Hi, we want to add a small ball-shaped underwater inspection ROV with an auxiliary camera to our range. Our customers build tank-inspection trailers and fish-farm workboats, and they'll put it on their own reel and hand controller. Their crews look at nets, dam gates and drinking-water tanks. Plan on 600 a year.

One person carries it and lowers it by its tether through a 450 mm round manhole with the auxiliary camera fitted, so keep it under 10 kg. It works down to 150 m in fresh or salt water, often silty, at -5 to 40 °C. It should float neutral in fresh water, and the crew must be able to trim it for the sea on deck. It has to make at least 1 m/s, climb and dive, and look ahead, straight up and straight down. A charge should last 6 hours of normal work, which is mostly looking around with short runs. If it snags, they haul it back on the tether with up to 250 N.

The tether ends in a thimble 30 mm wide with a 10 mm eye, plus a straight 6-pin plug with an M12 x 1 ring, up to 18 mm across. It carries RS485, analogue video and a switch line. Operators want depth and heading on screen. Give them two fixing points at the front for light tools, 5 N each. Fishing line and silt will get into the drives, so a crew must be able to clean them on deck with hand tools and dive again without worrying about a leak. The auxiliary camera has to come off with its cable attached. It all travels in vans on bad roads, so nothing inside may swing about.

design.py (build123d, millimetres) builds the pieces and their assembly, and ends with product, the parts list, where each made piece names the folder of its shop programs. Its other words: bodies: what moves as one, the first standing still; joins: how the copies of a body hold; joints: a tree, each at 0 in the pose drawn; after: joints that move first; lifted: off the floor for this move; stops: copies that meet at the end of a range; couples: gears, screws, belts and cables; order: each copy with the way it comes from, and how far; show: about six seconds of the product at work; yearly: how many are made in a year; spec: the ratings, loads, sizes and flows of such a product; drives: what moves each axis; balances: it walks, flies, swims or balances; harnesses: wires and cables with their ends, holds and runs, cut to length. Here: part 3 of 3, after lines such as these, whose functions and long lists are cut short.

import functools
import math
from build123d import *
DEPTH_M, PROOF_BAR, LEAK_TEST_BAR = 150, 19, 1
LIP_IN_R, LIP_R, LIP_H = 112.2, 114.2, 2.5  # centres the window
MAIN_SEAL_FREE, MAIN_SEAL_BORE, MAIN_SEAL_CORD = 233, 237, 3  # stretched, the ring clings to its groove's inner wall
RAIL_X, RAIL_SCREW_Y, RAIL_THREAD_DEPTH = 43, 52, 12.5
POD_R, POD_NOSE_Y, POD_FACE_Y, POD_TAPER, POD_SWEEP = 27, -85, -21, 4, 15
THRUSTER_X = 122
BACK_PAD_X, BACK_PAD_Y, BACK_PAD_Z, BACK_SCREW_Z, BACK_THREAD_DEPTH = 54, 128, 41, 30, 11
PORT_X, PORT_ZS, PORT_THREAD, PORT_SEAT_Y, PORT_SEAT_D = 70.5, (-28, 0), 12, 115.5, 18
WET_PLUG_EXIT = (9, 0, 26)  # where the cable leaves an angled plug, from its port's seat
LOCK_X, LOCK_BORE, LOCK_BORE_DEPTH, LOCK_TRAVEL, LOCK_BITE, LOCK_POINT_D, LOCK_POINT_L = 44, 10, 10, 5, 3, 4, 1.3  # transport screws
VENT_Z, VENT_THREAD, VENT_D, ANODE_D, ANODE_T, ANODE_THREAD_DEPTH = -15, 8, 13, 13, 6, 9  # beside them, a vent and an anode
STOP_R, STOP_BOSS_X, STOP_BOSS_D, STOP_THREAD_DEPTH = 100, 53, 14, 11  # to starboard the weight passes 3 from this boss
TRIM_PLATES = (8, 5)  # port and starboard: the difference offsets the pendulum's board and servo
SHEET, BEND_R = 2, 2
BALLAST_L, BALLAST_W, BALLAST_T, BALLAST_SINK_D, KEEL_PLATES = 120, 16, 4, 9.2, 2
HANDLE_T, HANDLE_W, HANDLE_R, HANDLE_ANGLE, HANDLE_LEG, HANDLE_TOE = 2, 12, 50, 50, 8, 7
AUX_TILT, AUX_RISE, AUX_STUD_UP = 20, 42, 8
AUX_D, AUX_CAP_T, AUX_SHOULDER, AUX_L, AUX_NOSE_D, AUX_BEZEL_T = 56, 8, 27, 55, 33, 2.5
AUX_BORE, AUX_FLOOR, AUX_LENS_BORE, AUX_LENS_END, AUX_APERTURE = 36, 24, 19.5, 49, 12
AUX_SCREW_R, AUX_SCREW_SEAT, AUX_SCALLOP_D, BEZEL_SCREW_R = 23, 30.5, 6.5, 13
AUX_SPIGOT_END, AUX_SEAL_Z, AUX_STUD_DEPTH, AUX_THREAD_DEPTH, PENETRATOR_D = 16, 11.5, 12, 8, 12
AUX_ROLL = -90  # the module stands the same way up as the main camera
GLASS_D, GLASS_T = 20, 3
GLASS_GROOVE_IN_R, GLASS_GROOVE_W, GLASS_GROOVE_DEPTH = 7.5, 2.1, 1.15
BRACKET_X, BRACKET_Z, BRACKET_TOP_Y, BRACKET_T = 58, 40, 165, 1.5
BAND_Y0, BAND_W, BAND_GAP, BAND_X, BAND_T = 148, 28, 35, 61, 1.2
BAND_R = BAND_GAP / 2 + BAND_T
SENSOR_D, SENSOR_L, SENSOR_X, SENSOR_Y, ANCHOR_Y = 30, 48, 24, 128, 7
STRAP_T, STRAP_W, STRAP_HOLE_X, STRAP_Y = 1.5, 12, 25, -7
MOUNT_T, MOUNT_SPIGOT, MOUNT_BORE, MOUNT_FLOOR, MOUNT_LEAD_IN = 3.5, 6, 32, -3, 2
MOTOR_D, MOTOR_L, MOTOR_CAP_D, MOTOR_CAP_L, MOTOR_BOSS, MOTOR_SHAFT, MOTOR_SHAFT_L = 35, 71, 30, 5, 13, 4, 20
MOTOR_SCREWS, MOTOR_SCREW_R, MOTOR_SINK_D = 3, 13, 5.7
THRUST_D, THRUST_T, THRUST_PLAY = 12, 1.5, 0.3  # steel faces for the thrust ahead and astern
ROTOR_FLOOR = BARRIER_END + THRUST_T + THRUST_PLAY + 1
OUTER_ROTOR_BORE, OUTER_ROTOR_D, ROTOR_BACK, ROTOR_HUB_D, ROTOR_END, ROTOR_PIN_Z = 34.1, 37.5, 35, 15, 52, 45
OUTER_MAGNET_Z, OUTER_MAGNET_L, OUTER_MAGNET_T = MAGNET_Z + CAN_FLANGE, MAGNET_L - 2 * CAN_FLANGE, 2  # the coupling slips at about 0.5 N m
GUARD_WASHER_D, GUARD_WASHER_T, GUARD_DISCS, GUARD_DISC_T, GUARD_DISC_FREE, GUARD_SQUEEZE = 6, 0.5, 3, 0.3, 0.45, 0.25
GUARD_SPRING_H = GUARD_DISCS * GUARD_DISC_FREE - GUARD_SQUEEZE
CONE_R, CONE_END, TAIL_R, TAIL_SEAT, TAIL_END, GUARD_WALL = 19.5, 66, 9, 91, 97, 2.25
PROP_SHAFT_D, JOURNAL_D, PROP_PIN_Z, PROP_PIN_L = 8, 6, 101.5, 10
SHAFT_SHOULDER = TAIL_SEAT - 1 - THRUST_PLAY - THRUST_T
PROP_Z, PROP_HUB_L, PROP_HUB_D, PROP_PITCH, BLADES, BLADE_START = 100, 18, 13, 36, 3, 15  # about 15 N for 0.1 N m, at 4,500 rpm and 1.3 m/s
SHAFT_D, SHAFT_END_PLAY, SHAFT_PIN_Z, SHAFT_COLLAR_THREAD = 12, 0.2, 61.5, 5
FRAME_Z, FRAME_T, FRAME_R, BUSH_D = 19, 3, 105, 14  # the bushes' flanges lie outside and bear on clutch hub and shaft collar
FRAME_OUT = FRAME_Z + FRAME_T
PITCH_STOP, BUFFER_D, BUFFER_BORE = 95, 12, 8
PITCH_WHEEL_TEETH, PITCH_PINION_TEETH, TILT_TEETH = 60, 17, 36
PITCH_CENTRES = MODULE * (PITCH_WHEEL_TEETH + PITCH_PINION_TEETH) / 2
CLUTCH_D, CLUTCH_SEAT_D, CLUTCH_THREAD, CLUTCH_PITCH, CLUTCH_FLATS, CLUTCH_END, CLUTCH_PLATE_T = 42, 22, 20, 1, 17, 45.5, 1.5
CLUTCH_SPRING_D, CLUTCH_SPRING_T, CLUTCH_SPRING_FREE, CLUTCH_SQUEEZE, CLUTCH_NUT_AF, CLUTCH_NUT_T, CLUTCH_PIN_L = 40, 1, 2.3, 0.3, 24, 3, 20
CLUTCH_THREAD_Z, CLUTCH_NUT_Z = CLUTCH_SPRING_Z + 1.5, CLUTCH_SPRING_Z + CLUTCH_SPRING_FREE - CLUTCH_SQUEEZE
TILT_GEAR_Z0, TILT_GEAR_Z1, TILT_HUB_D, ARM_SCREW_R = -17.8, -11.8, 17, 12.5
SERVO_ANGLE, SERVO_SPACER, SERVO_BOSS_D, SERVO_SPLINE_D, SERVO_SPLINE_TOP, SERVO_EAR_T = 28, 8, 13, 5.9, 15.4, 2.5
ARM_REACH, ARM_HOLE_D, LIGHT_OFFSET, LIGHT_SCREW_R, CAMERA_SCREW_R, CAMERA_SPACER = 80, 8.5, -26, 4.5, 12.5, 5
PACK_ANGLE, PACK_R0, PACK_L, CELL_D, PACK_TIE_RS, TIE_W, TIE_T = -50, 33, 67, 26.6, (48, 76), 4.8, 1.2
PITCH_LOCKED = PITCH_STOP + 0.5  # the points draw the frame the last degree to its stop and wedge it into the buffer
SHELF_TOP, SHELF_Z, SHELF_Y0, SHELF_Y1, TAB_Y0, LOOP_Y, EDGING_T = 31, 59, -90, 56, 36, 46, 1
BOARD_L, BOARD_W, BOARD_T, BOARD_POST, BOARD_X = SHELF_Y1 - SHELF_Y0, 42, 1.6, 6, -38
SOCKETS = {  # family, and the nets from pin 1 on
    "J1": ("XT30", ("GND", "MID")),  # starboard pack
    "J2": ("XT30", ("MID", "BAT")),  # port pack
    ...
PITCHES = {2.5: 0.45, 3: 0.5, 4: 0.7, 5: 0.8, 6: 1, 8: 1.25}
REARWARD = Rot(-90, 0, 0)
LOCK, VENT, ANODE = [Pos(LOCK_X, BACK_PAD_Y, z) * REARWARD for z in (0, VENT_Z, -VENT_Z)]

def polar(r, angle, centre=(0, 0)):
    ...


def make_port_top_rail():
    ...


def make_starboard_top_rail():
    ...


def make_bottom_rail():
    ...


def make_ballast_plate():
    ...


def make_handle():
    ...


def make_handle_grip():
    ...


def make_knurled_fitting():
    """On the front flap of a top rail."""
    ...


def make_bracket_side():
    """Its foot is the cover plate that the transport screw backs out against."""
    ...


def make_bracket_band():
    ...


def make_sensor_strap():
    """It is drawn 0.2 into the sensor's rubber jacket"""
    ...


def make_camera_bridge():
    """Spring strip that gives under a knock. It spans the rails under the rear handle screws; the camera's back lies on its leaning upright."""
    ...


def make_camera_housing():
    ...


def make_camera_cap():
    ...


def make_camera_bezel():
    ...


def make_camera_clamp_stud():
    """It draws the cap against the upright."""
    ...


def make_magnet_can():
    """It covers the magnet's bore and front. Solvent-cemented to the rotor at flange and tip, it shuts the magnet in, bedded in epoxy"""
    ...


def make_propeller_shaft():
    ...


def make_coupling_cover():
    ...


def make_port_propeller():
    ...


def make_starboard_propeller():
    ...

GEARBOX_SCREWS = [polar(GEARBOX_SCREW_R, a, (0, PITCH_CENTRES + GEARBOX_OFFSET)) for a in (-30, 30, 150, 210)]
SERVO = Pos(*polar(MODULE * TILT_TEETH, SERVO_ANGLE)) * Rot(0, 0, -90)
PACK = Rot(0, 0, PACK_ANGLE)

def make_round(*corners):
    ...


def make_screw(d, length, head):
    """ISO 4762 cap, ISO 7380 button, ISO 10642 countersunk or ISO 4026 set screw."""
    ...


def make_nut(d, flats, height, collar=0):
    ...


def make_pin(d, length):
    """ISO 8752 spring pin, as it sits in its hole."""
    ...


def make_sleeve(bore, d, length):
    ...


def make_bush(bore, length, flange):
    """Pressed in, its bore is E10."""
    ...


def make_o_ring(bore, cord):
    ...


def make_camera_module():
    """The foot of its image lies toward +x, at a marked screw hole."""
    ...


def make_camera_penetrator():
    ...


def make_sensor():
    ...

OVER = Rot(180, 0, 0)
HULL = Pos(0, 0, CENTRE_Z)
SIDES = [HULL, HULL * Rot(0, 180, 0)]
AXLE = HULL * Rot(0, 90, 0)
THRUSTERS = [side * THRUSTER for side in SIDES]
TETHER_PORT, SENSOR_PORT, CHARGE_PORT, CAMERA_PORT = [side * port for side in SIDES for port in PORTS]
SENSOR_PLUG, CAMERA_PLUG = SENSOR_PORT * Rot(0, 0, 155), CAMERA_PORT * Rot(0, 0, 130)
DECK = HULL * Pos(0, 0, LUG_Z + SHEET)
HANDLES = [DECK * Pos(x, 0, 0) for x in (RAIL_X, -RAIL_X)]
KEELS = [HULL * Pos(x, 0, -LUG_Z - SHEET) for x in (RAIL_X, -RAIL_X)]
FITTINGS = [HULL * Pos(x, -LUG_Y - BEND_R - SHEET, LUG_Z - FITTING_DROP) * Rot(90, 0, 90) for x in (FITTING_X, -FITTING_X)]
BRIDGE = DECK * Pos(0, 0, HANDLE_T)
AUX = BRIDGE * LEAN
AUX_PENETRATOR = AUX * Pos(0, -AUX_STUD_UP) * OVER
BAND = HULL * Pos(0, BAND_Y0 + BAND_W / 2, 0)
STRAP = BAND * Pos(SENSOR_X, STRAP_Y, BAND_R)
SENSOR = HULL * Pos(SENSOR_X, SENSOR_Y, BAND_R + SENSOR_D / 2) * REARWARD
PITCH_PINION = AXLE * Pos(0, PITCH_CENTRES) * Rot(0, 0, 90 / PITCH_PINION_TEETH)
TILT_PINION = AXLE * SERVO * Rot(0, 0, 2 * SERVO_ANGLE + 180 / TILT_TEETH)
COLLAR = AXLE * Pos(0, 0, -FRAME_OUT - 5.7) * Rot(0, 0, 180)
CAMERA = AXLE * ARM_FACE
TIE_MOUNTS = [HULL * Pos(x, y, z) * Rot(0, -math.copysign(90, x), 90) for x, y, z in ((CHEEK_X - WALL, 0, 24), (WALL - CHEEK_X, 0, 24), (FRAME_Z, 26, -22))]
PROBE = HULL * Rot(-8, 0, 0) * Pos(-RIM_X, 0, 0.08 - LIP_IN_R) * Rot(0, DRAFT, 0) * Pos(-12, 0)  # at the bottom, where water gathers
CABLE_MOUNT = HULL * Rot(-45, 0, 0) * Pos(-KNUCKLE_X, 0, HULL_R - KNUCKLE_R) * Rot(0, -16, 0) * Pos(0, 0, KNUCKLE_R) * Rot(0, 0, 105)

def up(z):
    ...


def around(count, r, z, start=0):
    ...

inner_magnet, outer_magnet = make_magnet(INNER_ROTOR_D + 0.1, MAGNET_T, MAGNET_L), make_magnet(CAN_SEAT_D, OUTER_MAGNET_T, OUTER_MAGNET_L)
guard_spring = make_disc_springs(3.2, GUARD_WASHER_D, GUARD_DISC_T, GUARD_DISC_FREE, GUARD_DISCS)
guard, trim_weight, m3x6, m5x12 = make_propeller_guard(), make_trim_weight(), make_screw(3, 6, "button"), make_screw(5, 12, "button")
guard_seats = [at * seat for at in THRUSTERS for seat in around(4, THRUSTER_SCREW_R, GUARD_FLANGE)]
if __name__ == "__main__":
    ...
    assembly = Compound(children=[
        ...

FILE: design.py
        *[at * up(OUTER_MAGNET_Z) * outer_magnet for at in THRUSTERS],  # Outer magnet
        *[at * make_magnet_can() for at in THRUSTERS],  # Magnet can
        *[at * up(ROTOR_FLOOR) * OVER * make_bush(JOURNAL_D, 6, THRUST_D) for at in THRUSTERS],  # Rotor bush
        *[at * make_propeller_shaft() for at in THRUSTERS],  # Propeller shaft
        *[at * up(SHAFT_SHOULDER) * make_round((JOURNAL_D, 0, 0.3), (THRUST_D, 0), (THRUST_D, THRUST_T), (JOURNAL_D, THRUST_T)) for at in THRUSTERS],  # Thrust washer
        *[at * up(ROTOR_PIN_Z) * REARWARD * up(-7) * make_pin(3, 14) for at in THRUSTERS],  # Rotor pin
        *[at * make_coupling_cover() for at in THRUSTERS],  # Coupling cover
        *[at * guard for at in THRUSTERS],  # Propeller guard
        *[at * up(TAIL_SEAT) * OVER * make_bush(JOURNAL_D, 6, THRUST_D) for at in THRUSTERS],  # Tail bush
        *[at * make_sleeve(3.2, GUARD_WASHER_D, GUARD_WASHER_T) for at in guard_seats],  # Guard washer
        *[at * up(GUARD_WASHER_T) * guard_spring for at in guard_seats],  # Guard disc spring
        *[at * up(GUARD_WASHER_T + GUARD_SPRING_H) * make_screw(3, 50, "cap") for at in guard_seats],  # Thruster screw, thread lock
        *[at * up(PROP_PIN_Z) * REARWARD * up(-PROP_PIN_L / 2) * make_pin(2, PROP_PIN_L) for at in THRUSTERS],  # Drive pin
        THRUSTERS[0] * make_port_propeller(),  # Port propeller-1
        THRUSTERS[1] * make_starboard_propeller(),  # Starboard propeller-1
        *[at * up(PROP_Z + PROP_HUB_L) * make_nut(5, 8, 4.7, 1.5) for at in THRUSTERS],  # Propeller nut
        DECK * up(-SHEET) * make_port_top_rail(),  # Port top rail-1
        DECK * up(-SHEET) * make_starboard_top_rail(),  # Starboard top rail-1
        *[at * make_knurled_fitting() for at in FITTINGS],  # Knurled fitting
        *[at * up(-SHEET) * OVER * make_nut(6, 10, 5.2, 1.8) for at in FITTINGS],  # Fitting nut
        *[at * make_handle() for at in HANDLES],  # Handle
        *[at * make_handle_grip() for at in HANDLES],  # Handle grip
        *[at * Pos(0, -RAIL_SCREW_Y, HANDLE_T) * make_screw(4, 14, "button") for at in HANDLES],  # Front handle screw, thread lock
        *[at * Pos(0, RAIL_SCREW_Y, HANDLE_T + SHEET) * make_screw(4, 16, "button") for at in HANDLES],  # Rear handle screw, thread lock
        *[at * up(SHEET) * OVER * make_bottom_rail() for at in KEELS],  # Bottom rail
        *[at * OVER * up(k * BALLAST_T) * make_ballast_plate() for k in range(KEEL_PLATES) for at in KEELS],  # Ballast plate
        *[at * OVER * spot * make_screw(4, 20, "countersunk") for at in KEELS for spot in around(2, RAIL_SCREW_Y, KEEL_PLATES * BALLAST_T - 0.12, 90)],  # Ballast screw
        BRIDGE * make_camera_bridge(),  # Camera bridge-1
        AUX * make_camera_housing(),  # Camera housing-1
        AUX * make_camera_cap(),  # Camera cap-1

        AUX * up(AUX_SEAL_Z) * make_o_ring(33, 2),  # Cap O-ring-1
        *[AUX * at * make_screw(3, 30, "cap") for at in around(4, AUX_SCREW_R, AUX_SCREW_SEAT)],  # Housing screw
        AUX * up(AUX_FLOOR - BOARD_T) * Rot(0, 0, AUX_ROLL) * make_camera_module(),  # Camera module-2
        *[AUX * at * OVER * make_screw(2.5, 8, "button") for at in around(2, CAMERA_SCREW_R, AUX_FLOOR - BOARD_T, AUX_ROLL)],  # Module screw
        AUX * up(AUX_L - GLASS_T - GLASS_GROOVE_DEPTH / 2) * make_o_ring(2 * GLASS_GROOVE_IN_R, 1.5),  # Glass O-ring-1
        AUX * up(AUX_L - GLASS_T) * make_round((0, 0), (GLASS_D, 0), (GLASS_D, GLASS_T), (0, GLASS_T)),  # Camera window-1
        AUX * up(AUX_L) * make_camera_bezel(),  # Camera bezel-1
        *[AUX * at * make_screw(2.5, 8, "button") for at in around(4, BEZEL_SCREW_R, AUX_L + AUX_BEZEL_T)],  # Bezel screw
        AUX_PENETRATOR * make_camera_penetrator(),  # Camera penetrator-1
        AUX * Pos(0, AUX_STUD_UP, -SHEET) * OVER * make_camera_clamp_stud(),  # Camera clamp stud-1
        *[side * make_bracket_side() for side in SIDES],  # Bracket side
        BAND * make_bracket_band(),  # Bracket band-1
        *[side * LOCK * at * make_screw(5, 10, "button") for side in SIDES for at in around(2, BACK_SCREW_Z, BRACKET_T, 90)],  # Bracket screw, thread lock
        BAND * Pos(0, ANCHOR_Y, BAND_R) * make_screw(5, 45, "cap"),  # Tether pin-1
        BAND * Pos(0, ANCHOR_Y, -BAND_R) * OVER * make_nut(5, 8, 4.7, 1.5),  # Tether pin nut-1
        BAND * Pos(0, ANCHOR_Y, BAND_T - BAND_R) * make_sleeve(5.3, 8, BAND_GAP),  # Tether pin sleeve-1
        SENSOR * make_sensor(),  # Depth and heading sensor-1
        STRAP * make_sensor_strap(),  # Sensor strap-1
        *[STRAP * at * make_screw(3, 8, "button") for at in around(2, STRAP_HOLE_X, STRAP_T)],  # Strap screw
        *[STRAP * at * OVER * make_nut(3, 5.5, 2.4, 1.6) for at in around(2, STRAP_HOLE_X, -BAND_T)],  # Strap nut
    ])


# ---------------------------------------------------------------- product

A4, ACETAL, SHEET_ALUMINIUM = "stainless steel 316", "acetal (POM)", "aluminium 5052-H32"
STEEL, BLACK_PAINT, BLACK = "stainless steel", "black paint", "black plastic"
MADE = {
    "Shell": ("aluminium A356", "#868a8b paint"), "Window": ("acrylic", "clear"), "Centre shaft": ("aluminium 7075-T6", "grey anodised"),
    "Transport screw": (A4, STEEL), "Stop pin": ("aluminium 6061-T6", "aluminium"), "Shaft collar": ("aluminium 6061-T6", "aluminium"),
    "Port top rail": (SHEET_ALUMINIUM, BLACK_PAINT), "Starboard top rail": (SHEET_ALUMINIUM, BLACK_PAINT), "Bottom rail": (SHEET_ALUMINIUM, BLACK_PAINT),
    "Ballast plate": (A4, STEEL), "Handle": (A4, STEEL), "Handle grip": ("rubber EPDM", "black rubber"), "Knurled fitting": (A4, STEEL),
    "Bracket side": (A4, BLACK_PAINT), "Bracket band": (A4, BLACK_PAINT), "Sensor strap": (A4, BLACK_PAINT),
    "Camera bridge": ("stainless spring steel 301", BLACK_PAINT), "Camera housing": (ACETAL, BLACK), "Camera cap": (ACETAL, BLACK), "Camera bezel": (ACETAL, BLACK),
    "Camera clamp stud": ("aluminium 6061-T6", "black anodised"), "Trim weight": ("mild steel S235", "zinc steel"),
    "Motor mount": ("aluminium 6061-T6", "aluminium"), "Inner rotor": ("free-cutting steel 11SMnPb30", "zinc steel"), "Barrier": (ACETAL, BLACK),
    "Outer rotor": ("PVC", "dark grey plastic"), "Propeller shaft": (A4, STEEL), "Coupling cover": (ACETAL, BLACK),
    "Propeller guard": ("PBT-GF30", BLACK), "Port propeller": ("PA6-GF30", BLACK), "Starboard propeller": ("PA6-GF30", BLACK),
    "Port frame plate": (SHEET_ALUMINIUM, "black anodised"), "Starboard frame plate": (SHEET_ALUMINIUM, "black anodised"),
    "Frame spacer": ("aluminium 6061-T6", "aluminium"), "Pendulum weight": ("brass CC754S", "brass"),
    "Pitch wheel": (ACETAL, BLACK), "Pitch pinion": ("free-cutting steel 11SMnPb30", "zinc steel"), "Tilt wheel": (ACETAL, BLACK), "Tilt pinion": (ACETAL, "white plastic"),
    "Camera arm": (SHEET_ALUMINIUM, "black anodised"), "Control board": ("FR4", "green"), "Journal pin": (A4, STEEL),
    "Clutch hub": ("aluminium 6061-T6", "aluminium"), "Clutch plate": (A4, STEEL), "Magnet can": ("PVC", "dark grey plastic"), "Lens boot": ("rubber EPDM", "black rubber"),
}
FASTENERS = {
    "Frame screw, thread lock": "ISO7380 M5x12", "Weight screw, thread lock": "ISO7380 M5x12", "Gearbox screw, thread lock": "ISO7380 M3x6",
    "Pinion set screw, thread lock": "ISO4026 M3x4", "Horn screw, thread lock": "ISO7380 M3x6", "Arm screw": "ISO7380 M3x8",
    "Camera screw": "ISO4762 M2.5x12", "Camera nut, thread lock": "ISO4032 M2.5", "Floodlight screw, thread lock": "ISO7380 M3x6", "Board screw": "ISO7380 M3x6",
    "Collar set screw, thread lock": f"ISO4026 M{SHAFT_COLLAR_THREAD}x6", "Tie screw": "ISO4762 M4x100", "Tie nut": "ISO10511 M4", "Motor screw, thread lock": "ISO10642 M2.5x8",
    "Rotor set screw, thread lock": "ISO4026 M3x6", "Thruster screw, thread lock": "ISO4762 M3x50", "Anode screw": "ISO7380 M4x12",
    "Port trim screw, thread lock": "ISO4762 M4x30", "Starboard trim screw, thread lock": "ISO4762 M4x25",
    "Propeller nut": "ISO7040 M5", "Fitting nut": "ISO7040 M6", "Front handle screw, thread lock": "ISO7380 M4x14",
    "Rear handle screw, thread lock": "ISO7380 M4x16", "Ballast screw": "ISO10642 M4x20", "Housing screw": "ISO4762 M3x30",
    "Module screw": "ISO7380 M2.5x8", "Bezel screw": "ISO7380 M2.5x8", "Bracket screw, thread lock": "ISO7380 M5x10", "Tether pin": "ISO4762 M5x45",
    "Tether pin nut": "ISO7040 M5", "Strap screw": "ISO7380 M3x8", "Strap nut": "ISO10511 M3", "Barrier screw, thread lock": "ISO7380 M3x14",
}
SEALS = {"Window O-ring": f"{MAIN_SEAL_FREE}x{MAIN_SEAL_CORD}", "Transport O-ring": "7.5x1.5", "Mount O-ring": "35x2", "Barrier O-ring": "29x2",
         "Cap O-ring": "33x2", "Glass O-ring": "15x1.5"}


def thread(d, z0, z1, spot=(0, 0), male=False, pitch=None):
    return {"male": male, "d": d, "pitch": pitch or PITCHES[d], "from": [*spot, z0], "to": [*spot, z1]}


def unit(name, material, finish, grams, *threads):
    return {"bought": name, "material": material, "finish": finish, "grams": grams, **({"threads": list(threads)} if threads else {})}


GEAR_MOTOR = "spur gear motor 37D x 70, 12 V, 35 rpm, 0.7 N m, offset D-shaft, with Hall encoder"
TILT_SERVO = "digital servo 40 x 20, metal gears, 270 deg, 5 V, 2 N m, 25-tooth spline"
# 31 mN m/A and 0.66 ohm: 50 W at the shaft from 59 W; the rest leaves through the motor mount into the water
THRUSTER_MOTOR = "coreless brushed DC motor 35 x 71, 18 V, 3.3 A, 0.1 N m at 4800 rpm, ball bearings, 4 mm D-shaft, with suppression capacitors and leads"
BUSH = ("acetal (POM), PTFE-filled", "dark grey plastic")
WET_BUSH = unit("flanged plain bush 6 x 8 x 6, flange 12, plastic, for use under water", "PEEK, PTFE-filled", BLACK, 0.3)  # 0.38 MPa m/s at full thrust, of 1.3
PORT_STEM, PORT_NOSE = thread(PORT_THREAD, 0, -13, male=True, pitch=1.5), thread(PORT_THREAD, 9, 18, male=True, pitch=1)
SMALL_NOSE, VENT_STEM = thread(8, 7.5, 14, male=True, pitch=1), thread(VENT_THREAD, 0, -10, male=True)
UNITS = {
    "Pitch motor": unit(GEAR_MOTOR, "steel", "zinc steel", 175, *[thread(3, 0, -3.5, (x, y - PITCH_CENTRES)) for x, y in GEARBOX_SCREWS]),
    "Pitch motor shaft": unit(GEAR_MOTOR, "steel", "steel", 7),
    "Tilt servo": unit(TILT_SERVO, "pa6, glass-filled", BLACK, 58.8),
    "Tilt servo output": unit(TILT_SERVO, "brass", "brass", 1.2, thread(3, SERVO_SPLINE_TOP, 10.4)),
    "Thruster motor": unit(THRUSTER_MOTOR, "steel", "blackened steel", 331, *[thread(2.5, 0, -6, polar(MOTOR_SCREW_R, 360 * k / MOTOR_SCREWS)) for k in range(MOTOR_SCREWS)]),
    "Thruster motor shaft": unit(THRUSTER_MOTOR, "steel", "steel", 9),
    "Inner magnet": unit("neodymium ring magnet N42, 21 x 15 x 16, six radial poles", "neodymium", "nickel", 20.3),
    "Outer magnet": unit("neodymium ring magnet N42, 34 x 30 x 14, six radial poles, sealed in epoxy", "neodymium", BLACK, 21),
    "Barrier sleeve": unit("round spacer M3 x 3, bore 3.2, outside 4.5, stainless", A4, STEEL, 0.2),
    "Guard washer": unit("small washer ISO 7092, 3.2 x 6 x 0.5, stainless", A4, STEEL, 0.08),
    "Guard disc spring": unit("disc springs 6 x 3.2 x 0.3, pre-stacked, three in series, 1.35 free, stainless", "stainless spring steel 301", STEEL, 0.15) | {"flexible": True},
    "Clutch disc spring": unit("disc spring DIN 2093 C, 40 x 20.4 x 1, 1020 N", "spring steel 51CrV4", "blackened steel", 7.3) | {"flexible": True},
    "Clutch lock nut": unit("hex lock nut M20x1, 24 across flats, 3 high", "brass", "nickel", 4.7, thread(CLUTCH_THREAD, 0, CLUTCH_NUT_T, pitch=CLUTCH_PITCH)),
    **{name: unit(f"slotted spring pin ISO 8752 {size}, stainless", A4, STEEL, grams)
       for name, size, grams in (("Shaft pin", "4 x 20", 1.2), ("Rotor pin", "3 x 14", 0.5), ("Drive pin", "2 x 10", 0.15))},
    "Key pin": unit("grooved pin ISO 8742 4 x 24, grooves on the middle third, stainless", "stainless steel 303", STEEL, 2.4),
    "Frame bush": unit("flanged plain bush 12 x 14 x 5, flange 20, plastic", *BUSH, 0.5),
    "Rotor bush": WET_BUSH, "Tail bush": WET_BUSH,
    "Thrust washer": unit("ground thrust washer 6 x 12 x 1.5, stainless", A4, STEEL, 1),
    "Battery pack": unit("LiFePO4 battery pack 3S 26650, 9.6 V 3.8 Ah, with 20 A balancing protection board for two packs in series, and 10k thermistor",
                         "cells in PVC sleeve", "#1f5fd0 plastic", 280),
    "Pack tie": unit("cable tie 4.8 x 250", "PA6", BLACK, 1.5),
    "Tie mount": unit("cable tie mount 10 x 10, self-adhesive", "ABS", "white plastic", 0.2),
    "Cable mount": unit("cable tie mount 11 x 10, for ties up to 5 wide, to be bonded with epoxy", "ABS", BLACK, 0.2),
    "Grommet": unit("open grommet for an 18 mm hole in 3 mm sheet, bore 16", "rubber NBR", "black rubber", 0.6),
    "Arm grommet": unit("open grommet for an 8.5 mm hole in 2 mm sheet, bore 6.5", "rubber NBR", "black rubber", 0.2),
    "Edge grommet": unit("grommet strip for 3 mm sheet, 20 long, adhesive-lined", "rubber EPDM", "black rubber", 0.3),
    "Desiccant": unit("silica gel sachet 1.5 g, self-adhesive", "silica gel in paper", "white plastic", 1.5),
    "Tether pin sleeve": unit("round spacer M5 x 35, bore 5.3, outside 8, stainless", A4, STEEL, 7.9),
    "Thermal pad": unit("thermal pad 32 x 14 x 6.5, 5 W/m K, self-adhesive", "silicone", "grey rubber", 8),
    "Servo spacer": unit("hexagon standoff M3 x 8, male-female, 5.5 across flats, brass", "brass", "nickel", 1.6, thread(3, 0, -FRAME_T, male=True), thread(3, SERVO_SPACER, 1)),
    "Servo screw": unit("button screw with collar M3 x 8, stainless", A4, STEEL, 0.7, thread(3, 0, -8, male=True)),
    "Camera spacer": unit("round spacer M2.5 x 5, bore 2.7, outside 5, nylon", "PA6", "white plastic", 0.1),
    "Board post": unit("hexagon standoff M3 x 6, male-female, 5.5 across flats, brass", "brass", "nickel", 1.3, thread(3, 0, -4, male=True), thread(3, BOARD_POST, 1)),
    "Camera module": unit("colour camera module 700 TVL, 0.01 lux, 12 V 1 W, with lens", "FR4 and ABS", BLACK, 14),
    "Floodlight": unit("LED floodlight 12 V 3 W, 300 lm, with driver", "aluminium", "aluminium", 16, *[thread(3, 0, 6, (x, 0)) for x in (-LIGHT_SCREW_R, LIGHT_SCREW_R)]),
    "Camera window": unit("glass window 20 x 3", "glass", "clear", 2.4),
    "Stop buffer": unit("rubber sleeve 7.7 x 12 x 6.5", "rubber NBR", "black rubber", 0.5),
    "Leak probe": unit("water detector probe, self-adhesive", "FR4", "#2a63c8 plastic", 0.5),
    "Tether port": unit("subsea bulkhead connector, 6 pins, M12 x 1.5, with face seal and screened leads, 30 bar", "aluminium", "black anodised", 10, PORT_STEM, PORT_NOSE),
    "Charge port": unit("subsea bulkhead connector, 2 pins, 5 A, M12 x 1.5, with face seal and leads, 30 bar", "aluminium", "black anodised", 10, PORT_STEM, PORT_NOSE),
    "Port cap": unit("pressure cap for bulkhead connector, M12 x 1", ACETAL, BLACK, 2.5, thread(PORT_THREAD, 9, 18, pitch=1)),
    **{name: unit(f"subsea bulkhead connector, {pins} pins, M12 x 1.5, with face seal and screened lead, 30 bar", "aluminium", "black anodised", 8, PORT_STEM, SMALL_NOSE)
       for name, pins in (("Accessory port", 4), ("Camera port", 3))},
    **{name: unit(f"subsea angled plug, moulded, {pins} pins, M8 x 1 ring, 30 bar", "polyurethane", BLACK, 3.5, SMALL_NOSE | {"male": False})
       for name, pins in (("Sensor plug", 4), ("Camera plug", 3))},
    "Relief valve": unit("subsea pressure relief valve M8, opens outward at 0.5 bar, with face seal, 30 bar", "aluminium", "black anodised", 3.5, VENT_STEM),
    "Test plug": unit("sealing plug M8 for the vacuum test, with face seal, 30 bar", "aluminium", "black anodised", 3, VENT_STEM),
    "Anode": unit("zinc button anode 13 x 6, for an M4 screw", "zinc", "zinc", 5),
    "Camera penetrator": unit("potted cable penetrator M8, side entry, with face seal, 30 bar", "aluminium", "black anodised", 4, thread(8, 0, -AUX_SPIGOT_END, male=True)),
    "Depth and heading sensor": unit("depth, temperature, tilt and compass sensor, potted in polyurethane, 5 V, I2C, 30 bar", "polyurethane rubber", BLACK, 55),
}


def spot(place, x=0, y=0, z=0):
    return list((place * Pos(x, y, z)).position)


def way(place, x=0, y=0, z=1):
    return list((place * Pos(x, y, z)).position - place.position)


PIECES = {name: {"folder": name.lower().replace(" ", "_"), "material": material, "finish": finish} for name, (material, finish) in MADE.items()}
PIECES |= {name: {"bought": size, "material": A4, "finish": STEEL} for name, size in FASTENERS.items()}
PIECES |= {name: {"bought": f"ORING {size}", "material": "rubber NBR"} for name, size in SEALS.items()} | UNITS
PIECES["Shell"]["threads"] = [thread(6, 0, 0) | {"from": spot(LOCK, z=-LOCK_BORE_DEPTH), "to": spot(LOCK, z=LIP_IN_R - BACK_PAD_Y)},
                              thread(6, 0, 0) | {"from": [STOP_BOSS_X, 0, STOP_R], "to": [STOP_BOSS_X + STOP_THREAD_DEPTH, 0, STOP_R]}]
PIECES["Transport screw"]["threads"] = [thread(6, -6.5, -16.5, male=True)]
PIECES["Stop pin"]["threads"] = [thread(6, -1.5, -8, male=True)]
PIECES["Clutch hub"]["threads"] = [thread(CLUTCH_THREAD, CLUTCH_THREAD_Z, CLUTCH_END, male=True, pitch=CLUTCH_PITCH)]
PIECES["Camera clamp stud"]["threads"] = [thread(5, -1.5, -12, male=True)]
PIECES["Camera cap"]["threads"] = [thread(5, 0, AUX_STUD_DEPTH, (0, AUX_STUD_UP))]

PORT, STARBOARD, REAR, FRONT, ABOVE, BELOW = [1, 0, 0], [-1, 0, 0], [0, 1, 0], [0, -1, 0], [0, 0, 1], [0, 0, -1]


def copies(name, count, lot=1):
    """The lot-th set of count copies of a piece."""
    return [f"{name}-{count * (lot - 1) + k + 1}" for k in range(count)]


def put(what, side=None, travel=60):
    return {"put": [what] if isinstance(what, str) else what, **({"from": side, "travel": travel} if side else {})}


def stretch(ring):
    return put(ring) | {"in_place": "opened"}


def group(name, *steps):
    return {"group": name, "steps": list(steps)}


def thruster_steps(n, side):
    inboard, plates = way(SIDES[n - 1], -1, 0, 0), copies("Trim weight", sum(TRIM_PLATES[:n]))[-TRIM_PLATES[n - 1]:]
    return [
        group(f"inner rotor {n}", put(f"Inner rotor-{n}"), put(f"Inner magnet-{n}", REAR)),
        group(f"barrier {n}", put(f"Barrier-{n}"), put(f"Journal pin-{n}", REAR), stretch(f"Barrier O-ring-{n}")),
        group(f"motor {n}", put(f"Motor mount-{n}"), stretch(f"Mount O-ring-{n}"), put([f"Thruster motor-{n}", f"Thruster motor shaft-{n}"], FRONT),
              put(copies("Motor screw, thread lock", MOTOR_SCREWS, n), REAR), put(f"@inner rotor {n}", REAR), put(f"Rotor set screw, thread lock-{n}", way(THRUSTERS[n - 1], 0, 1, 0)),
              put(f"@barrier {n}", REAR)),
        group(f"outer rotor {n}", put(f"Outer rotor-{n}"), put(f"Rotor bush-{n}", FRONT), put(f"Outer magnet-{n}", FRONT), put(f"Magnet can-{n}", FRONT),
              put(f"Propeller shaft-{n}", REAR), put(f"Rotor pin-{n}", ABOVE), put(f"Thrust washer-{n}", REAR)),
        group(f"guard {n}", put(f"Propeller guard-{n}"), put(f"Tail bush-{n}", FRONT, 80), put(f"@outer rotor {n}", FRONT, 120), put(f"Drive pin-{n}", ABOVE)),
        group(f"shell {n}", put(f"Shell-{n}"), put(f"Tie mount-{n}", inboard, 120),
              *([put(["Tether port-1", "Accessory port-1", "Relief valve-1"], REAR), put("@stop", STARBOARD), put("Desiccant-1", STARBOARD)]
                if side == "Port" else [put(["Charge port-1", "Camera port-1", "Test plug-1"], REAR), put("Leak probe-1", ABOVE, 5), put("Cable mount-1", way(CABLE_MOUNT))]),
              put([f"Port cap-{n}", f"Anode-{n}"], REAR), put(f"Anode screw-{n}", REAR),
              put(f"@transport screw {n}", REAR), put(f"@motor {n}", REAR, 230),
              *[put(copies(name, 4, n), REAR, 170) for name in ("Barrier sleeve", "Barrier screw, thread lock")],
              put(f"Coupling cover-{n}", REAR, 160), put(f"@guard {n}", REAR, 160),
              *[put(copies(name, 4, n), REAR, 170) for name in ("Guard washer", "Guard disc spring", "Thruster screw, thread lock")], put(f"{side} propeller-1", REAR),
              put(f"Propeller nut-{n}", REAR), *[put(plate, inboard, 80) for plate in plates], put(copies(f"{side} trim screw, thread lock", 2), inboard, 80),
              put(f"Window O-ring-{n}", inboard)),
    ]


AUX_FRONT, AUX_BACK = way(AUX), way(AUX, z=-1)
ORDER = [
    *[group(f"transport screw {n}", put(f"Transport screw-{n}"), stretch(f"Transport O-ring-{n}")) for n in (1, 2)],
    group("stop", put("Stop pin-1"), put("Stop buffer-1", STARBOARD)),
    *thruster_steps(1, "Port"), *thruster_steps(2, "Starboard"),
    group("camera arm", put("Camera arm-1"), put("Tilt wheel-1", STARBOARD), put(copies("Arm screw", 3), PORT), put("Floodlight-1", BELOW),
          put(copies("Floodlight screw, thread lock", 2), ABOVE, 100), stretch("Arm grommet-1"),
          put(copies("Camera spacer", 2), BELOW), put("Camera module-1", BELOW), put(copies("Camera screw", 2), BELOW),
          put(copies("Camera nut, thread lock", 2), ABOVE, 20), put("Lens boot-1", BELOW)),
    group("shaft", put("Centre shaft-1"), put("Clutch hub-1", PORT), put("Shaft pin-1", REAR),
          *[put(copy, PORT) for copy in ("Pitch wheel-1", "Clutch plate-1", "Clutch disc spring-1", *copies("Clutch lock nut", 2))], put("Key pin-1", REAR)),
    group("port frame", put("Port frame plate-1"), put("Frame bush-1", PORT), put("Tie mount-3", STARBOARD), stretch("Grommet-1"), put(["Edge grommet-1", "Pendulum weight-1"], PORT),
          put(copies("Weight screw, thread lock", 2), STARBOARD), put(["Pitch motor-1", "Pitch motor shaft-1"], STARBOARD),
          put(copies("Gearbox screw, thread lock", 4), PORT), put("Pitch pinion-1", PORT), put("Pinion set screw, thread lock-1", way(PITCH_PINION, 0, 1, 0), 80),
          put("Battery pack-1", PORT), put(copies("Pack tie", 2)) | {"in_place": "tied"}, put("@shaft", PORT, 150), put("@camera arm", STARBOARD, 100)),
    group("camera back", put("Camera cap-1"), stretch("Cap O-ring-1"), put("Camera penetrator-1", AUX_BACK)),
    group("auxiliary camera", put("Camera housing-1"), put("Glass O-ring-1", AUX_FRONT), put("Camera window-1", AUX_FRONT), put("Camera bezel-1", AUX_FRONT),
          put(copies("Bezel screw", 4), AUX_FRONT), put("Camera module-2", AUX_BACK), put(copies("Module screw", 2), AUX_BACK),
          put("@camera back", AUX_BACK), put(copies("Housing screw", 4), AUX_FRONT)),
    group("tether bracket", put("Bracket band-1"), put(copies("Bracket side", 2), FRONT)),
    *[group(f"rail {n}", put(f"{side} top rail-1"), put(f"Knurled fitting-{n}", FRONT), put(f"Fitting nut-{n}", REAR, 30)) for n, side in ((1, "Port"), (2, "Starboard"))],
    *[group(f"handle {n}", put(f"Handle-{n}"), put(f"Handle grip-{n}", ABOVE)) for n in (1, 2)],  # the grip is moulded on
    put("Starboard frame plate-1"), put("Frame bush-2", STARBOARD), stretch("Grommet-2"), put("Edge grommet-2", STARBOARD),
    put(copies("Servo spacer", 4), STARBOARD), put(["Tilt servo-1", "Tilt servo output-1"], STARBOARD),
    put(copies("Servo screw", 4), STARBOARD), put("Tilt pinion-1", PORT), put("Horn screw, thread lock-1", PORT), put("Pendulum weight-2", STARBOARD),
    put(copies("Weight screw, thread lock", 2, 2), PORT), put("Battery pack-2", STARBOARD), put(copies("Pack tie", 2, 2)) | {"in_place": "tied"},
    put(copies("Frame spacer", 2), PORT), put(copies("Frame screw, thread lock", 2, 2), STARBOARD), put("@port frame", PORT, 100),
    put(copies("Frame screw, thread lock", 2), PORT), put("Shaft collar-1", STARBOARD), put("Collar set screw, thread lock-1", way(COLLAR, 0, 1, 0), 15),
    put("Key pin-2", FRONT, 120), put(copies("Board post", 4), ABOVE), put("Thermal pad-1", ABOVE),
    put("Control board-1", ABOVE), put(copies("Board screw", 4), ABOVE),
    put("@shell 1", PORT), put("Window-1", STARBOARD, 120), put("@shell 2", STARBOARD),
    put(copies("Tie nut", 4), PORT), put(copies("Tie screw", 4), STARBOARD, 120),
    put(copies("Bottom rail", 2), BELOW), *[put(copies("Ballast plate", 2, k + 1), BELOW) for k in range(KEEL_PLATES)], put(copies("Ballast screw", 4), BELOW),
    *[put(f"@{what} {n}", ABOVE) for what in ("rail", "handle") for n in (1, 2)], put("Camera bridge-1", ABOVE),
    put(copies("Front handle screw, thread lock", 2), ABOVE), put(copies("Rear handle screw, thread lock", 2), ABOVE),
    put("@tether bracket", REAR), put(copies("Bracket screw, thread lock", 4), REAR), put("Depth and heading sensor-1", REAR), put("Sensor strap-1", ABOVE),
    put(copies("Strap screw", 2), ABOVE), put(copies("Strap nut", 2)) | {"path": [[0, 0, -10], [0, 60, 0]]},
    put("Tether pin sleeve-1", REAR), put("Tether pin-1", ABOVE), put("Tether pin nut-1", BELOW),
    put("@auxiliary camera", AUX_FRONT, 20), put("Camera clamp stud-1", AUX_BACK), put(["Sensor plug-1", "Camera plug-1"], REAR),
]

JOINS = [
    ["Frame bush-1", "Port frame plate-1", "press"], ["Frame bush-2", "Starboard frame plate-1", "press"], ["Tilt pinion-1", "Tilt servo output-1", "press"],
    *[[pin, "Centre shaft-1", "press"] for pin in ("Shaft pin-1", *copies("Key pin", 2))], ["Stop buffer-1", "Stop pin-1", "press"],
    ["Lens boot-1", "Camera module-1", "press"], ["Leak probe-1", "Shell-2", "glue"], ["Desiccant-1", "Shell-1", "glue"],
    ["Cable mount-1", "Shell-2", "glue"],
    *[[mount, base, "glue"] for mount, base in zip(copies("Tie mount", 3), ("Shell-1", "Shell-2", "Port frame plate-1"))],
    ["Thermal pad-1", "Starboard frame plate-1", "glue"], ["Sensor strap-1", "Depth and heading sensor-1", "clamp"],
    *[join for n, side in ((1, "Port"), (2, "Starboard")) for join in (
        *[[tie, f"Battery pack-{n}", "tie"] for tie in copies("Pack tie", 2, n)], [f"Battery pack-{n}", f"{side} frame plate-1", "glue"],  # double-sided tape
        [f"Journal pin-{n}", f"Barrier-{n}", "press"], [f"Thrust washer-{n}", f"Propeller shaft-{n}", "glue"], [f"Edge grommet-{n}", f"{side} frame plate-1", "glue"],
        *[[f"{which} magnet-{n}", f"{which} rotor-{n}", "glue"] for which in ("Inner", "Outer")], [f"Magnet can-{n}", f"Outer rotor-{n}", "glue"],
        [f"Rotor bush-{n}", f"Outer rotor-{n}", "press"], [f"Rotor pin-{n}", f"Propeller shaft-{n}", "press"], [f"Drive pin-{n}", f"Propeller shaft-{n}", "press"],
        [f"Tail bush-{n}", f"Propeller guard-{n}", "press"], [f"Handle grip-{n}", f"Handle-{n}", "overmould"], [f"Bracket side-{n}", "Bracket band-1", "weld"])],
]


def rotor_copies(n, side):
    single = ("Outer rotor", "Outer magnet", "Magnet can", "Rotor bush", "Propeller shaft", "Thrust washer", "Rotor pin", "Drive pin", "Propeller nut")
    return [*[f"{name}-{n}" for name in single], f"{side} propeller-1"]


HULL_PIECES = {
    1: ["Centre shaft", "Pitch wheel", "Shaft collar", "Collar set screw, thread lock", "Window", "Stop pin", "Stop buffer", "Leak probe", "Desiccant", "Tether port", "Charge port",
        "Port top rail", "Starboard top rail", "Camera bridge", "Camera housing", "Camera cap", "Cap O-ring", "Glass O-ring", "Camera window", "Camera bezel",
        "Camera penetrator", "Camera clamp stud", "Bracket band", "Tether pin", "Tether pin nut", "Tether pin sleeve", "Clutch hub", "Clutch plate", "Clutch disc spring",
        "Depth and heading sensor", "Sensor strap", "Shaft pin", "Accessory port", "Camera port", "Sensor plug", "Camera plug", "Relief valve", "Test plug", "Cable mount"],
    2: ["Shell", "Key pin", "Tie mount", "Window O-ring", "Port cap", "Anode", "Anode screw", "Motor mount", "Mount O-ring", "Thruster motor", "Barrier", "Journal pin",
        "Barrier O-ring", "Coupling cover", "Propeller guard", "Tail bush", "Knurled fitting", "Fitting nut", "Handle", "Handle grip", "Bottom rail",
        "Front handle screw, thread lock", "Rear handle screw, thread lock", "Module screw", "Bracket side", "Strap screw", "Strap nut",
        "Port trim screw, thread lock", "Starboard trim screw, thread lock", "Clutch lock nut"],
    4: ["Tie screw", "Tie nut", "Ballast plate", "Ballast screw", "Housing screw", "Bezel screw", "Bracket screw, thread lock"],
    6: ["Motor screw, thread lock"],
    8: ["Thruster screw, thread lock", "Guard washer", "Guard disc spring", "Barrier sleeve", "Barrier screw, thread lock"],
    sum(TRIM_PLATES): ["Trim weight"],
}
BODIES = {
    "pendulum": ["Port frame plate-1", "Starboard frame plate-1"],
    "hull": [*[copy for count, names in HULL_PIECES.items() for name in names for copy in copies(name, count)], "Camera module-2"],
    "pitch pinion": ["Pitch motor shaft-1", "Pitch pinion-1", "Pinion set screw, thread lock-1"],
    "camera": ["Tilt wheel-1", "Camera arm-1", *copies("Arm screw", 3), *copies("Camera spacer", 2), "Camera module-1", *copies("Camera screw", 2),
               *copies("Camera nut, thread lock", 2), "Arm grommet-1", "Lens boot-1", "Floodlight-1", *copies("Floodlight screw, thread lock", 2)],
    "tilt pinion": ["Tilt servo output-1", "Tilt pinion-1", "Horn screw, thread lock-1"],
    **{f"{side} motor": [f"Thruster motor shaft-{n}", f"Inner rotor-{n}", f"Rotor set screw, thread lock-{n}", f"Inner magnet-{n}"] for n, side in ((1, "port"), (2, "starboard"))},
    "port rotor": rotor_copies(1, "Port"), "starboard rotor": rotor_copies(2, "Starboard"),
    "port lock": ["Transport screw-1", "Transport O-ring-1"], "starboard lock": ["Transport screw-2", "Transport O-ring-2"],
}

# ---------------------------------------------------------------- wiring
# VBAT, 19.2 V, 8 A, and 14 A with both propellers blocked: two packs in series on J1 and J2, through a 15 A fuse.
# Charging, 2.5 A: from the charge port by J4, a 4 A fuse, a switch and a diode. The switch is on only while both packs are at 0 to 45 C (J10, J11).
# +12V, 1.2 A, and +5V, 0.8 A: two converters, on while the hand controller's switch grounds WAKE. Without them every bridge is off.
# WAKE carries 9 mA. A loop of up to 170 ohm switches on; a wet port or tether, at 600 ohm or more, does not.
# They leave the hull only through resettable fuses, whose resistance keeps the rails up while a wet cable is shorted.
# Thrusters, 3.3 A each: DRV8873 bridges on J3 and J4, limited to 6.5 A; the controller reads their current and takes it back to 3.3 A after 2 s.
# Pitch motor and encoder: DRV8871, limited to 0.9 A, on J5. The board's accelerometer gives the pendulum's lean and the depth sensor's
# gives the hull's true pitch. Their difference sets the encoder's count, also after the clutch has slipped, so the drive never seeks a stop.
# Tilt servo: J6. Main camera and floodlight: J7. Video, RS485 and I2C have screened cables and plugs of their own, J8 and J9.

def hull(x, y, z):
    return spot(HULL, x, y, z)


def lead(on, at, out, by="lead"):
    return {"on": on, "by": by, "at": at, "out": out}


def plug(ref):
    return {"board": "Control board-1", "ref": ref}


def tied(to, at, along):
    return {"tie": to, "at": at, "along": along}


def glued(on, at, along):
    return {"by": "glue", "on": on, "at": at, "along": along}


def from_board(ref, *wires):
    """Silicone wires (pin, far end, gauge, colour, amps) from a socket of the control board."""
    return [[SOCKETS[ref][1][pin - 1], f"board.{pin}", to, f"AWG{gauge} {colour} silicone", amps] for pin, to, gauge, colour, amps in wires]


def spiral(start, end, count=8):
    """Points round the centre shaft between two places (x, radius, angle from the rear upward)."""
    steps = [[a + (b - a) * k / (count - 1) for a, b in zip(start, end)] for k in range(count)]
    return [hull(x, *polar(r, angle)) for x, r, angle in steps]


def screened(ref, to, d, *cores):
    """A thin screened cable, with cores (pin, far pin, colour), from a signal socket to a port. Its screen is grounded at the socket."""
    return {"kind": f"{len(cores)}x0.08 screened robot cable", "d": d, "from": "signals", "to": to,
            "cores": [[SOCKETS[ref][1][pin - 1], str(pin), str(far), colour, 0.1] for pin, far, colour in cores]}


def motor_plug(n, out):
    """Half of the inline pair in a pod's root."""
    return {"by": "XT30", "body": "hull", "at": hull((1, -1)[n - 1] * 92, -58, -12), "out": out, "row": ABOVE}


def motor_wires(n, start, end):
    nets = SOCKETS[f"J{n + 2}"][1]
    return [[nets[k - 1], f"{start}.{k}", f"{end}.{k}", f"AWG20 {colour} silicone", 3.3] for k, colour in ((1, "black"), (2, "yellow"))]


def motor_harness(n, side):
    """The motor's leads get their plug on the bench; it goes ahead of the motor through the pod's bore."""
    s, y = (1, -1)[n - 1], POD_FACE_Y - MOUNT_SPIGOT - MOTOR_L + MOTOR_CAP_L / 2
    return {"name": f"{side} motor", "after": f"@motor {n}", "wires": motor_wires(n, "motor", "plug"),
            "ends": {"motor": lead(f"Thruster motor-{n}", hull(s * (THRUSTER_X - MOTOR_CAP_D / 2), y, 0), [-s, 0, 0]) | {"pitch": 5, "row": ABOVE},
                     "plug": motor_plug(n, FRONT) | {"mates": f"{side} shell.motor"}},
            "runs": [["motor", 40, hull(s * 100.5, -90, -2), hull(s * 99, -80, -8), "plug"]]}


def shell_harness(n, side, ends, holds, runs, wires, cables):
    """A shell's wires gather at its shaft boss and cross the pitch joint in a flat spiral."""
    s = (1, -1)[n - 1]
    return {
        "name": f"{side} shell", "after": f"@motor {n}",
        "ends": {"board": plug(f"J{n + 2}"), "signals": plug(f"J{n + 7}"), "motor": motor_plug(n, REAR) | {"mates": f"{side} motor.plug"}, **ends},
        "holds": {"boss": tied(f"Tie mount-{n}", spot(TIE_MOUNTS[n - 1], z=6.7), FRONT), "channel": glued(f"Shell-{n}", hull(s * 76.5, 52, 0), FRONT),
                  "cheek": glued(f"Shell-{n}", hull(s * 75.3, -8, -23), REAR),
                  "shelf": tied(f"{side} frame plate-1", hull(s * (SHELF_Z + EDGING_T + 3), LOOP_Y, SHELF_TOP - FRAME_T / 2), FRONT), **holds},
        "runs": [{"via": ["motor", 57, hull(s * 84, -34, -15), hull(s * 73, -24, -20), "cheek"], "cover": "twisted"},
                 {"via": ["cheek", 84, hull(s * 75, 12, -18), hull(s * 75, 23, 0), hull(s * 73, 16, 19), "boss"], "cover": "twisted"},
                 ["channel", 62, hull(s * 74, 28, 10), "boss"],
                 {"via": ["boss", 222, *spiral((s * 69, 25, 125), (s * 65, 58, 370)), "shelf"], "cover": "ties"}, *runs],
        "wires": [*motor_wires(n, "board", "motor"), *wires], "cables": cables,
    }


def battery_harness(n, side, ref, probe, cell, holds, run):
    place, alike = AXLE * PACK * Pos(PACK_R0, cell * CELL_D, cell * (FRAME_OUT + 20)), {"keyed": "the packs are alike and may change places"}
    return {"name": f"{side} battery", "after": "Board screw-4", "holds": holds,
            "runs": [["pack", *run, "fork"], ["fork", 35, hull(holds["fork"]["at"][0], 60, 71), "board"], ["fork", 40, "thermistor"]],
            "ends": {"board": plug(ref) | alike, "thermistor": plug(probe) | alike, "pack": lead(f"Battery pack-{n}", spot(place), way(place, -1, 0, 0))},
            "wires": [*from_board(ref, (2, "pack.1", 16, "red", 8), (1, "pack.2", 16, "black", 8)),
                      *[[net, f"thermistor.{k}", f"pack.{k + 2}", "AWG28 white silicone", 0.01] for k, net in enumerate(SOCKETS[probe][1], 1)]]}


def wet_cable(name, start, run, socket, drawn, place, cores):
    """A polyurethane cable outside the hull, with a moulded, angled plug whose ring screws onto the port's nose."""
    end = lead(socket, spot(place, *WET_PLUG_EXIT), way(place, 1, 0, 0), f"M8 {len(cores)}") | {"drawn": drawn}
    return {"name": name, "ends": {"unit": start, "hull": end}, "runs": [["unit", *run, "hull"]],
            "cables": [{"kind": f"{len(cores)}x0.14 screened black PUR cable", "d": 4, "from": "unit", "to": "hull",
                        "cores": [[net, str(k), str(k), colour, 0.1] for k, (net, colour) in enumerate(cores, 1)]}]}


CABLE_ENTRY = AUX_PENETRATOR * Rot(0, 0, 180)
AUX_CORES = (("+12V_OUT", "red"), ("GND", "black"), ("AUX_VIDEO", "yellow"))
SENSOR_CORES = (("+5V_OUT", "red"), ("GND", "black"), ("SDA", "white"), ("SCL", "green"))
HARNESSES = [
    motor_harness(1, "Port"), motor_harness(2, "Starboard"),
    shell_harness(
        1, "Port",
        {"tether": lead("Tether port-1", spot(TETHER_PORT, z=-13), FRONT), "sensor": lead("Accessory port-1", spot(SENSOR_PORT, z=-13), FRONT)},
        {"tab": glued("Port frame plate-1", hull(33, LOOP_Y, SHELF_TOP + 2.9), REAR), "spacer": tied("Frame spacer-1", hull(0, 80, -1), PORT),
         "fork": {"at": hull(-28, 59, 68), "along": [0.1, -0.7, 0.7]}},
        [["tether", 62, hull(71, 88, -23), hull(74, 72, -6), "channel"], ["sensor", 51, "channel"],
         {"via": ["shelf", 66, hull(61, 32, 31), hull(48, 22, 34), hull(35, 32, 34), "tab", 96, hull(37, 64, 32), hull(42, 76, 16), hull(34, 78, -2), hull(20, 79, -5), "spacer",
                  110, hull(-20, 79, -5), hull(-34, 77, 8), hull(-32, 70, 40), "fork"], "cover": "ties"},
         ["fork", 35, "board"], ["fork", 40, "signals"]],
        [],
        [screened("J8", "tether", 2.2, (5, 1, "yellow"), (6, 2, "blue"), (7, 4, "orange"), (8, 5, "black")),
         screened("J8", "tether", 1.8, (9, 3, "white"), (10, 6, "black")),
         screened("J8", "sensor", 2.2, *[(k, k, colour) for k, (_, colour) in enumerate(SENSOR_CORES, 1)])]),
    shell_harness(
        2, "Starboard",
        {"charge": lead("Charge port-1", spot(CHARGE_PORT, z=-13), FRONT), "camera": lead("Camera port-1", spot(CAMERA_PORT, z=-13), FRONT),
         "leak": lead("Leak probe-1", spot(PROBE, -6, 0, 1.2), way(PROBE, -1, 0, 0))},
        {"crown": glued("Shell-2", hull(-69.5, -19, -77), [-0.32, -0.2, 0.93]), "fork": {"at": hull(-57, 6, 56), "along": [0.2, 0, 1]}},
        [["charge", 62, hull(-71, 88, 23), hull(-74, 72, 6), "channel"], ["camera", 52, "channel"], ["leak", 40, hull(-59, -15, -103), "crown", 70, hull(-75, -24, -48), hull(-75.8, -22, -28), "cheek"],
         {"via": ["shelf", 60, hull(-62, 22, 33), "fork"], "cover": "ties"}, ["fork", 48, hull(-53, 20, 69), "board"], ["fork", 60, hull(-47, 19, 72), "signals"]],
        [*from_board("J4", (4, "charge.1", 22, "red", 2.5), (3, "charge.2", 22, "black", 2.5)),
         ["LEAK", "signals.7", "leak.1", "AWG28 yellow silicone", 0.01], ["GND", "signals.8", "leak.2", "AWG28 black silicone", 0.01]],
        [screened("J9", "camera", 2, *[(k, k, colour) for k, (_, colour) in enumerate(AUX_CORES, 1)])]),
    battery_harness(1, "Port", "J2", "J11", 1,
                    {"plate": glued("Port frame plate-1", hull(FRAME_OUT + 2.8, 67, -42), [0, 0.6, 0.8]), "spacer": tied("Frame spacer-2", hull(0, 84, -17), PORT),
                     "fork": {"at": hull(-41, 70, 58), "along": [0, -0.1, 1]}},
                    [88, hull(42, 4, -37), hull(34, 30, -50), hull(26, 54, -52), "plate", 72, hull(33, 75, -25), hull(30, 80, -13), hull(20, 80, -13), "spacer",
                     108, hull(-20, 80, -13), hull(-40, 78, -2)]),
    battery_harness(2, "Starboard", "J1", "J10", -1,
                    {"shelf": glued("Starboard frame plate-1", hull(-40, 15, SHELF_TOP - FRAME_T - 2.8), REAR), "fork": {"at": hull(-51, 70, 58), "along": ABOVE}},
                    [66, hull(-40, -18, 19), "shelf", 82, hull(-44, 56, 24)]),
    {"name": "Pitch motor", "after": "Board screw-4", "ends": {"board": plug("J5"), "motor": lead("Pitch motor-1", hull(-46, 29, 0), FRONT)},
     "runs": [["motor", 105, hull(-48, 14, 9), hull(-51, -5, 21), hull(-52, -9, 45), hull(-48, -10, 60), "board"]],
     "wires": from_board("J5", *[(k, f"motor.{k}", 26, colour, 0.8 if k < 3 else 0.02) for k, colour in enumerate(("red", "black", "green", "blue", "yellow", "white"), 1)])},

    {"name": "Tilt servo", "after": "Board screw-4", "ends": {"board": plug("J6"), "servo": lead("Tilt servo-1", spot(AXLE * SERVO, 10.1, 0, -54), FRONT)},
     "runs": [["servo", 132, hull(-54, -12, -24), hull(-53, -22, 0), hull(-51, -19, 30), hull(-52, -20, 48), hull(-53, -30, 59), "board"]],
     "wires": from_board("J6", (1, "servo.1", 26, "orange", 0.01), (2, "servo.2", 26, "red", 0.7), (3, "servo.3", 26, "brown", 0.7))},
    {"name": "Camera arm", "after": "Board screw-4",
     "ends": {"board": plug("J7") | {"fitted_in_place": True}, "camera": lead("Camera module-1", spot(CAMERA, z=CAMERA_SPACER - 3), ABOVE, "JST SH 3") | {"row": REAR},
              "light": lead("Floodlight-1", hull(9, LIGHT_OFFSET, -ARM_REACH - 3), PORT)},
     "holds": {"arm": tied("Camera arm-1", hull(TILT_GEAR_Z1 + SHEET + 1.6, 0, -30), ABOVE), "frame": tied("Tie mount-3", spot(TIE_MOUNTS[2], z=5.5), REAR),
               "motor": glued("Pitch motor-1", hull(-27, 63.8, 4), ABOVE)},
     "runs": [["camera", 53, "arm"], ["light", 70, hull(12.5, -24, 2 - ARM_REACH), hull(6, -14, 12 - ARM_REACH), "arm"],
              ["arm", 160, *spiral((-5, 18, 300), (13, 19, 630), 10), "frame"],
              ["frame", 98, hull(13, 48, -21), hull(8, 66, -13), hull(-8, 74, -9), hull(-21, 74, -9), hull(-27, 68, -8), "motor", 75, hull(-25, 63, 40), hull(-23, 56, 59), "board"]],
     "wires": from_board("J7", (1, "camera.1", 28, "red", 0.1), (2, "camera.2", 28, "black", 0.1), (3, "camera.3", 28, "yellow", 0.02),
                         (4, "light.1", 28, "orange", 0.25), (5, "light.2", 28, "white", 0.25))},
    {"name": "Auxiliary module", "after": "Module screw-2",
     "ends": {"module": lead("Camera module-2", spot(AUX, 4, 0, AUX_FLOOR - 3.5), way(AUX, 1, 0, 0)), "cap": lead("Camera penetrator-1", spot(AUX_PENETRATOR, z=-12), AUX_FRONT, "solder")},
     "runs": [["module", 78, *[spot(AUX, *polar(13, angle), AUX_SPIGOT_END + 3) for angle in range(30, 231, 40)], "cap"]],
     "wires": [[net, f"module.{k}", f"cap.{k}", f"AWG30 {colour} silicone", 0.1] for k, (net, colour) in enumerate(AUX_CORES, 1)]},
    wet_cable("Auxiliary camera", lead("Camera penetrator-1", spot(CABLE_ENTRY, PENETRATOR_D / 2, 0, 8), way(CABLE_ENTRY, 1, 0, 0), "mould"),
              [130, hull(-32, 68, 165), hull(-38, 76, 116), "shell", 120, hull(-47, 116, 66), hull(-48, 138, 40)],
              "Camera port-1", "Camera plug-1", CAMERA_PLUG, AUX_CORES) | {"holds": {"shell": tied("Cable mount-1", spot(CABLE_MOUNT, z=6.2), way(CABLE_MOUNT, 1, 0, 0))}},  # a releasable tie, 4.8 wide
    wet_cable("Depth sensor", lead("Depth and heading sensor-1", spot(SENSOR, -SENSOR_D / 2, 0, 10), STARBOARD, "mould"),
              [149, hull(-19, 140, 10), hull(5, 142, -19), hull(40, 142, -13)], "Accessory port-1", "Sensor plug-1", SENSOR_PLUG, SENSOR_CORES),
]

PITCH_RATIO = PITCH_WHEEL_TEETH / PITCH_PINION_TEETH
product = {
    "name": "Spherical underwater inspection ROV",
    "yearly": 600,
    "pieces": PIECES,
    "bodies": BODIES,
    "joins": JOINS,
    "joints": [
        # afloat only its weight keeps the pendulum upright, with 0.88 N m at most; on land it swings and the hull stands
        {"name": "pitch", "type": "hinge", "on": "pendulum", "moves": "hull", "at": spot(HULL), "axis": PORT, "range": [-PITCH_LOCKED, PITCH_STOP], "lifted": True},
        {"name": "pitch pinion", "type": "hinge", "on": "pendulum", "moves": "pitch pinion", "at": spot(PITCH_PINION, z=FRAME_Z), "axis": PORT},
        {"name": "camera tilt", "type": "hinge", "on": "pendulum", "moves": "camera", "at": spot(HULL), "axis": STARBOARD, "range": [-52, 218]},  # 0 is parked, looking down
        {"name": "tilt pinion", "type": "hinge", "on": "pendulum", "moves": "tilt pinion", "at": spot(TILT_PINION, z=-FRAME_OUT), "axis": STARBOARD},
        *[{"name": f"{side} propeller", "type": "hinge", "on": "hull", "moves": f"{side} rotor", "at": spot(at, z=ROTOR_FLOOR), "axis": REAR}
          for side, at in zip(("port", "starboard"), THRUSTERS)],
        *[{"name": f"{side} motor", "type": "hinge", "on": "hull", "moves": f"{side} motor", "at": spot(at, z=-MOUNT_SPIGOT), "axis": REAR}
          for side, at in zip(("port", "starboard"), THRUSTERS)],
        *[{"name": f"{side} lock", "type": "screw", "on": "hull", "moves": f"{side} lock", "at": spot(at * LOCK), "axis": FRONT, "pitch": PITCHES[6],
           "range": [0, 360 * LOCK_TRAVEL], "after": {"pitch": -PITCH_LOCKED}} for side, at in zip(("port", "starboard"), SIDES)],
    ],
    "stops": [{"joint": "pitch", "at": end, "between": ["Stop buffer-1", "Port frame plate-1"]} for end in (-PITCH_LOCKED, PITCH_STOP)],
    "couples": [{"follows": "pitch pinion", "drive": "pitch", "ratio": -PITCH_RATIO, "between": ["Pitch pinion-1", "Pitch wheel-1"]},
                {"follows": "tilt pinion", "drive": "camera tilt", "ratio": -1, "between": ["Tilt pinion-1", "Tilt wheel-1"]},
                # no teeth: the two ring magnets drive through the barrier, without touching
                *[{"follows": f"{side} motor", "drive": f"{side} propeller", "ratio": 1, "between": [f"Inner magnet-{n}", f"Outer magnet-{n}"]}
                  for n, side in ((1, "port"), (2, "starboard"))]],
    "drives": [  # the bridges' current limits set the peaks of pitch and propellers
        {"joint": "pitch", "by": ["Pitch motor-1", "Pitch motor shaft-1"], "rated": 2.3, "peak": 3, "speed": 55},
        {"joint": "camera tilt", "by": ["Tilt servo-1", "Tilt servo output-1"], "rated": 0.45, "peak": 1.4, "speed": 60},
        *[{"joint": f"{side} propeller", "by": [f"Thruster motor-{n}", f"Thruster motor shaft-{n}"], "rated": 0.1, "peak": 0.2, "speed": 27000}
          for n, side in ((1, "port"), (2, "starboard"))],
    ],
    "balances": True,
    "harnesses": HARNESSES,
    "order": ORDER,
    "show": [
        {"move": {"camera tilt": 90}, "light": True, "seconds": 1},
        {"move": {"pitch": 55, "port propeller": 1080, "starboard propeller": -1080, "camera tilt": 35}, "seconds": 1.5},
        {"move": {"pitch": -45, "port propeller": 2520, "starboard propeller": -2520, "camera tilt": 150}, "seconds": 2},
        {"move": {"pitch": 0, "port propeller": 3600, "starboard propeller": -1440, "camera tilt": 90}, "seconds": 1.5},
    ],
    # watts is the mean draw over a dive; both thrusters at full speed take 127 W
    "spec": {"grams": 8500, "size": [325, None, None], "depth_m": DEPTH_M, "volts": 19.2, "watts": 12, "run_hours": 6, "ip": 68, "celsius": [-5, 40],
             "loads": [{"on": "Tether pin-1", "newtons": 250, "way": REAR}, {"on": "Handle grip-1", "newtons": 85, "way": ABOVE}]},
}
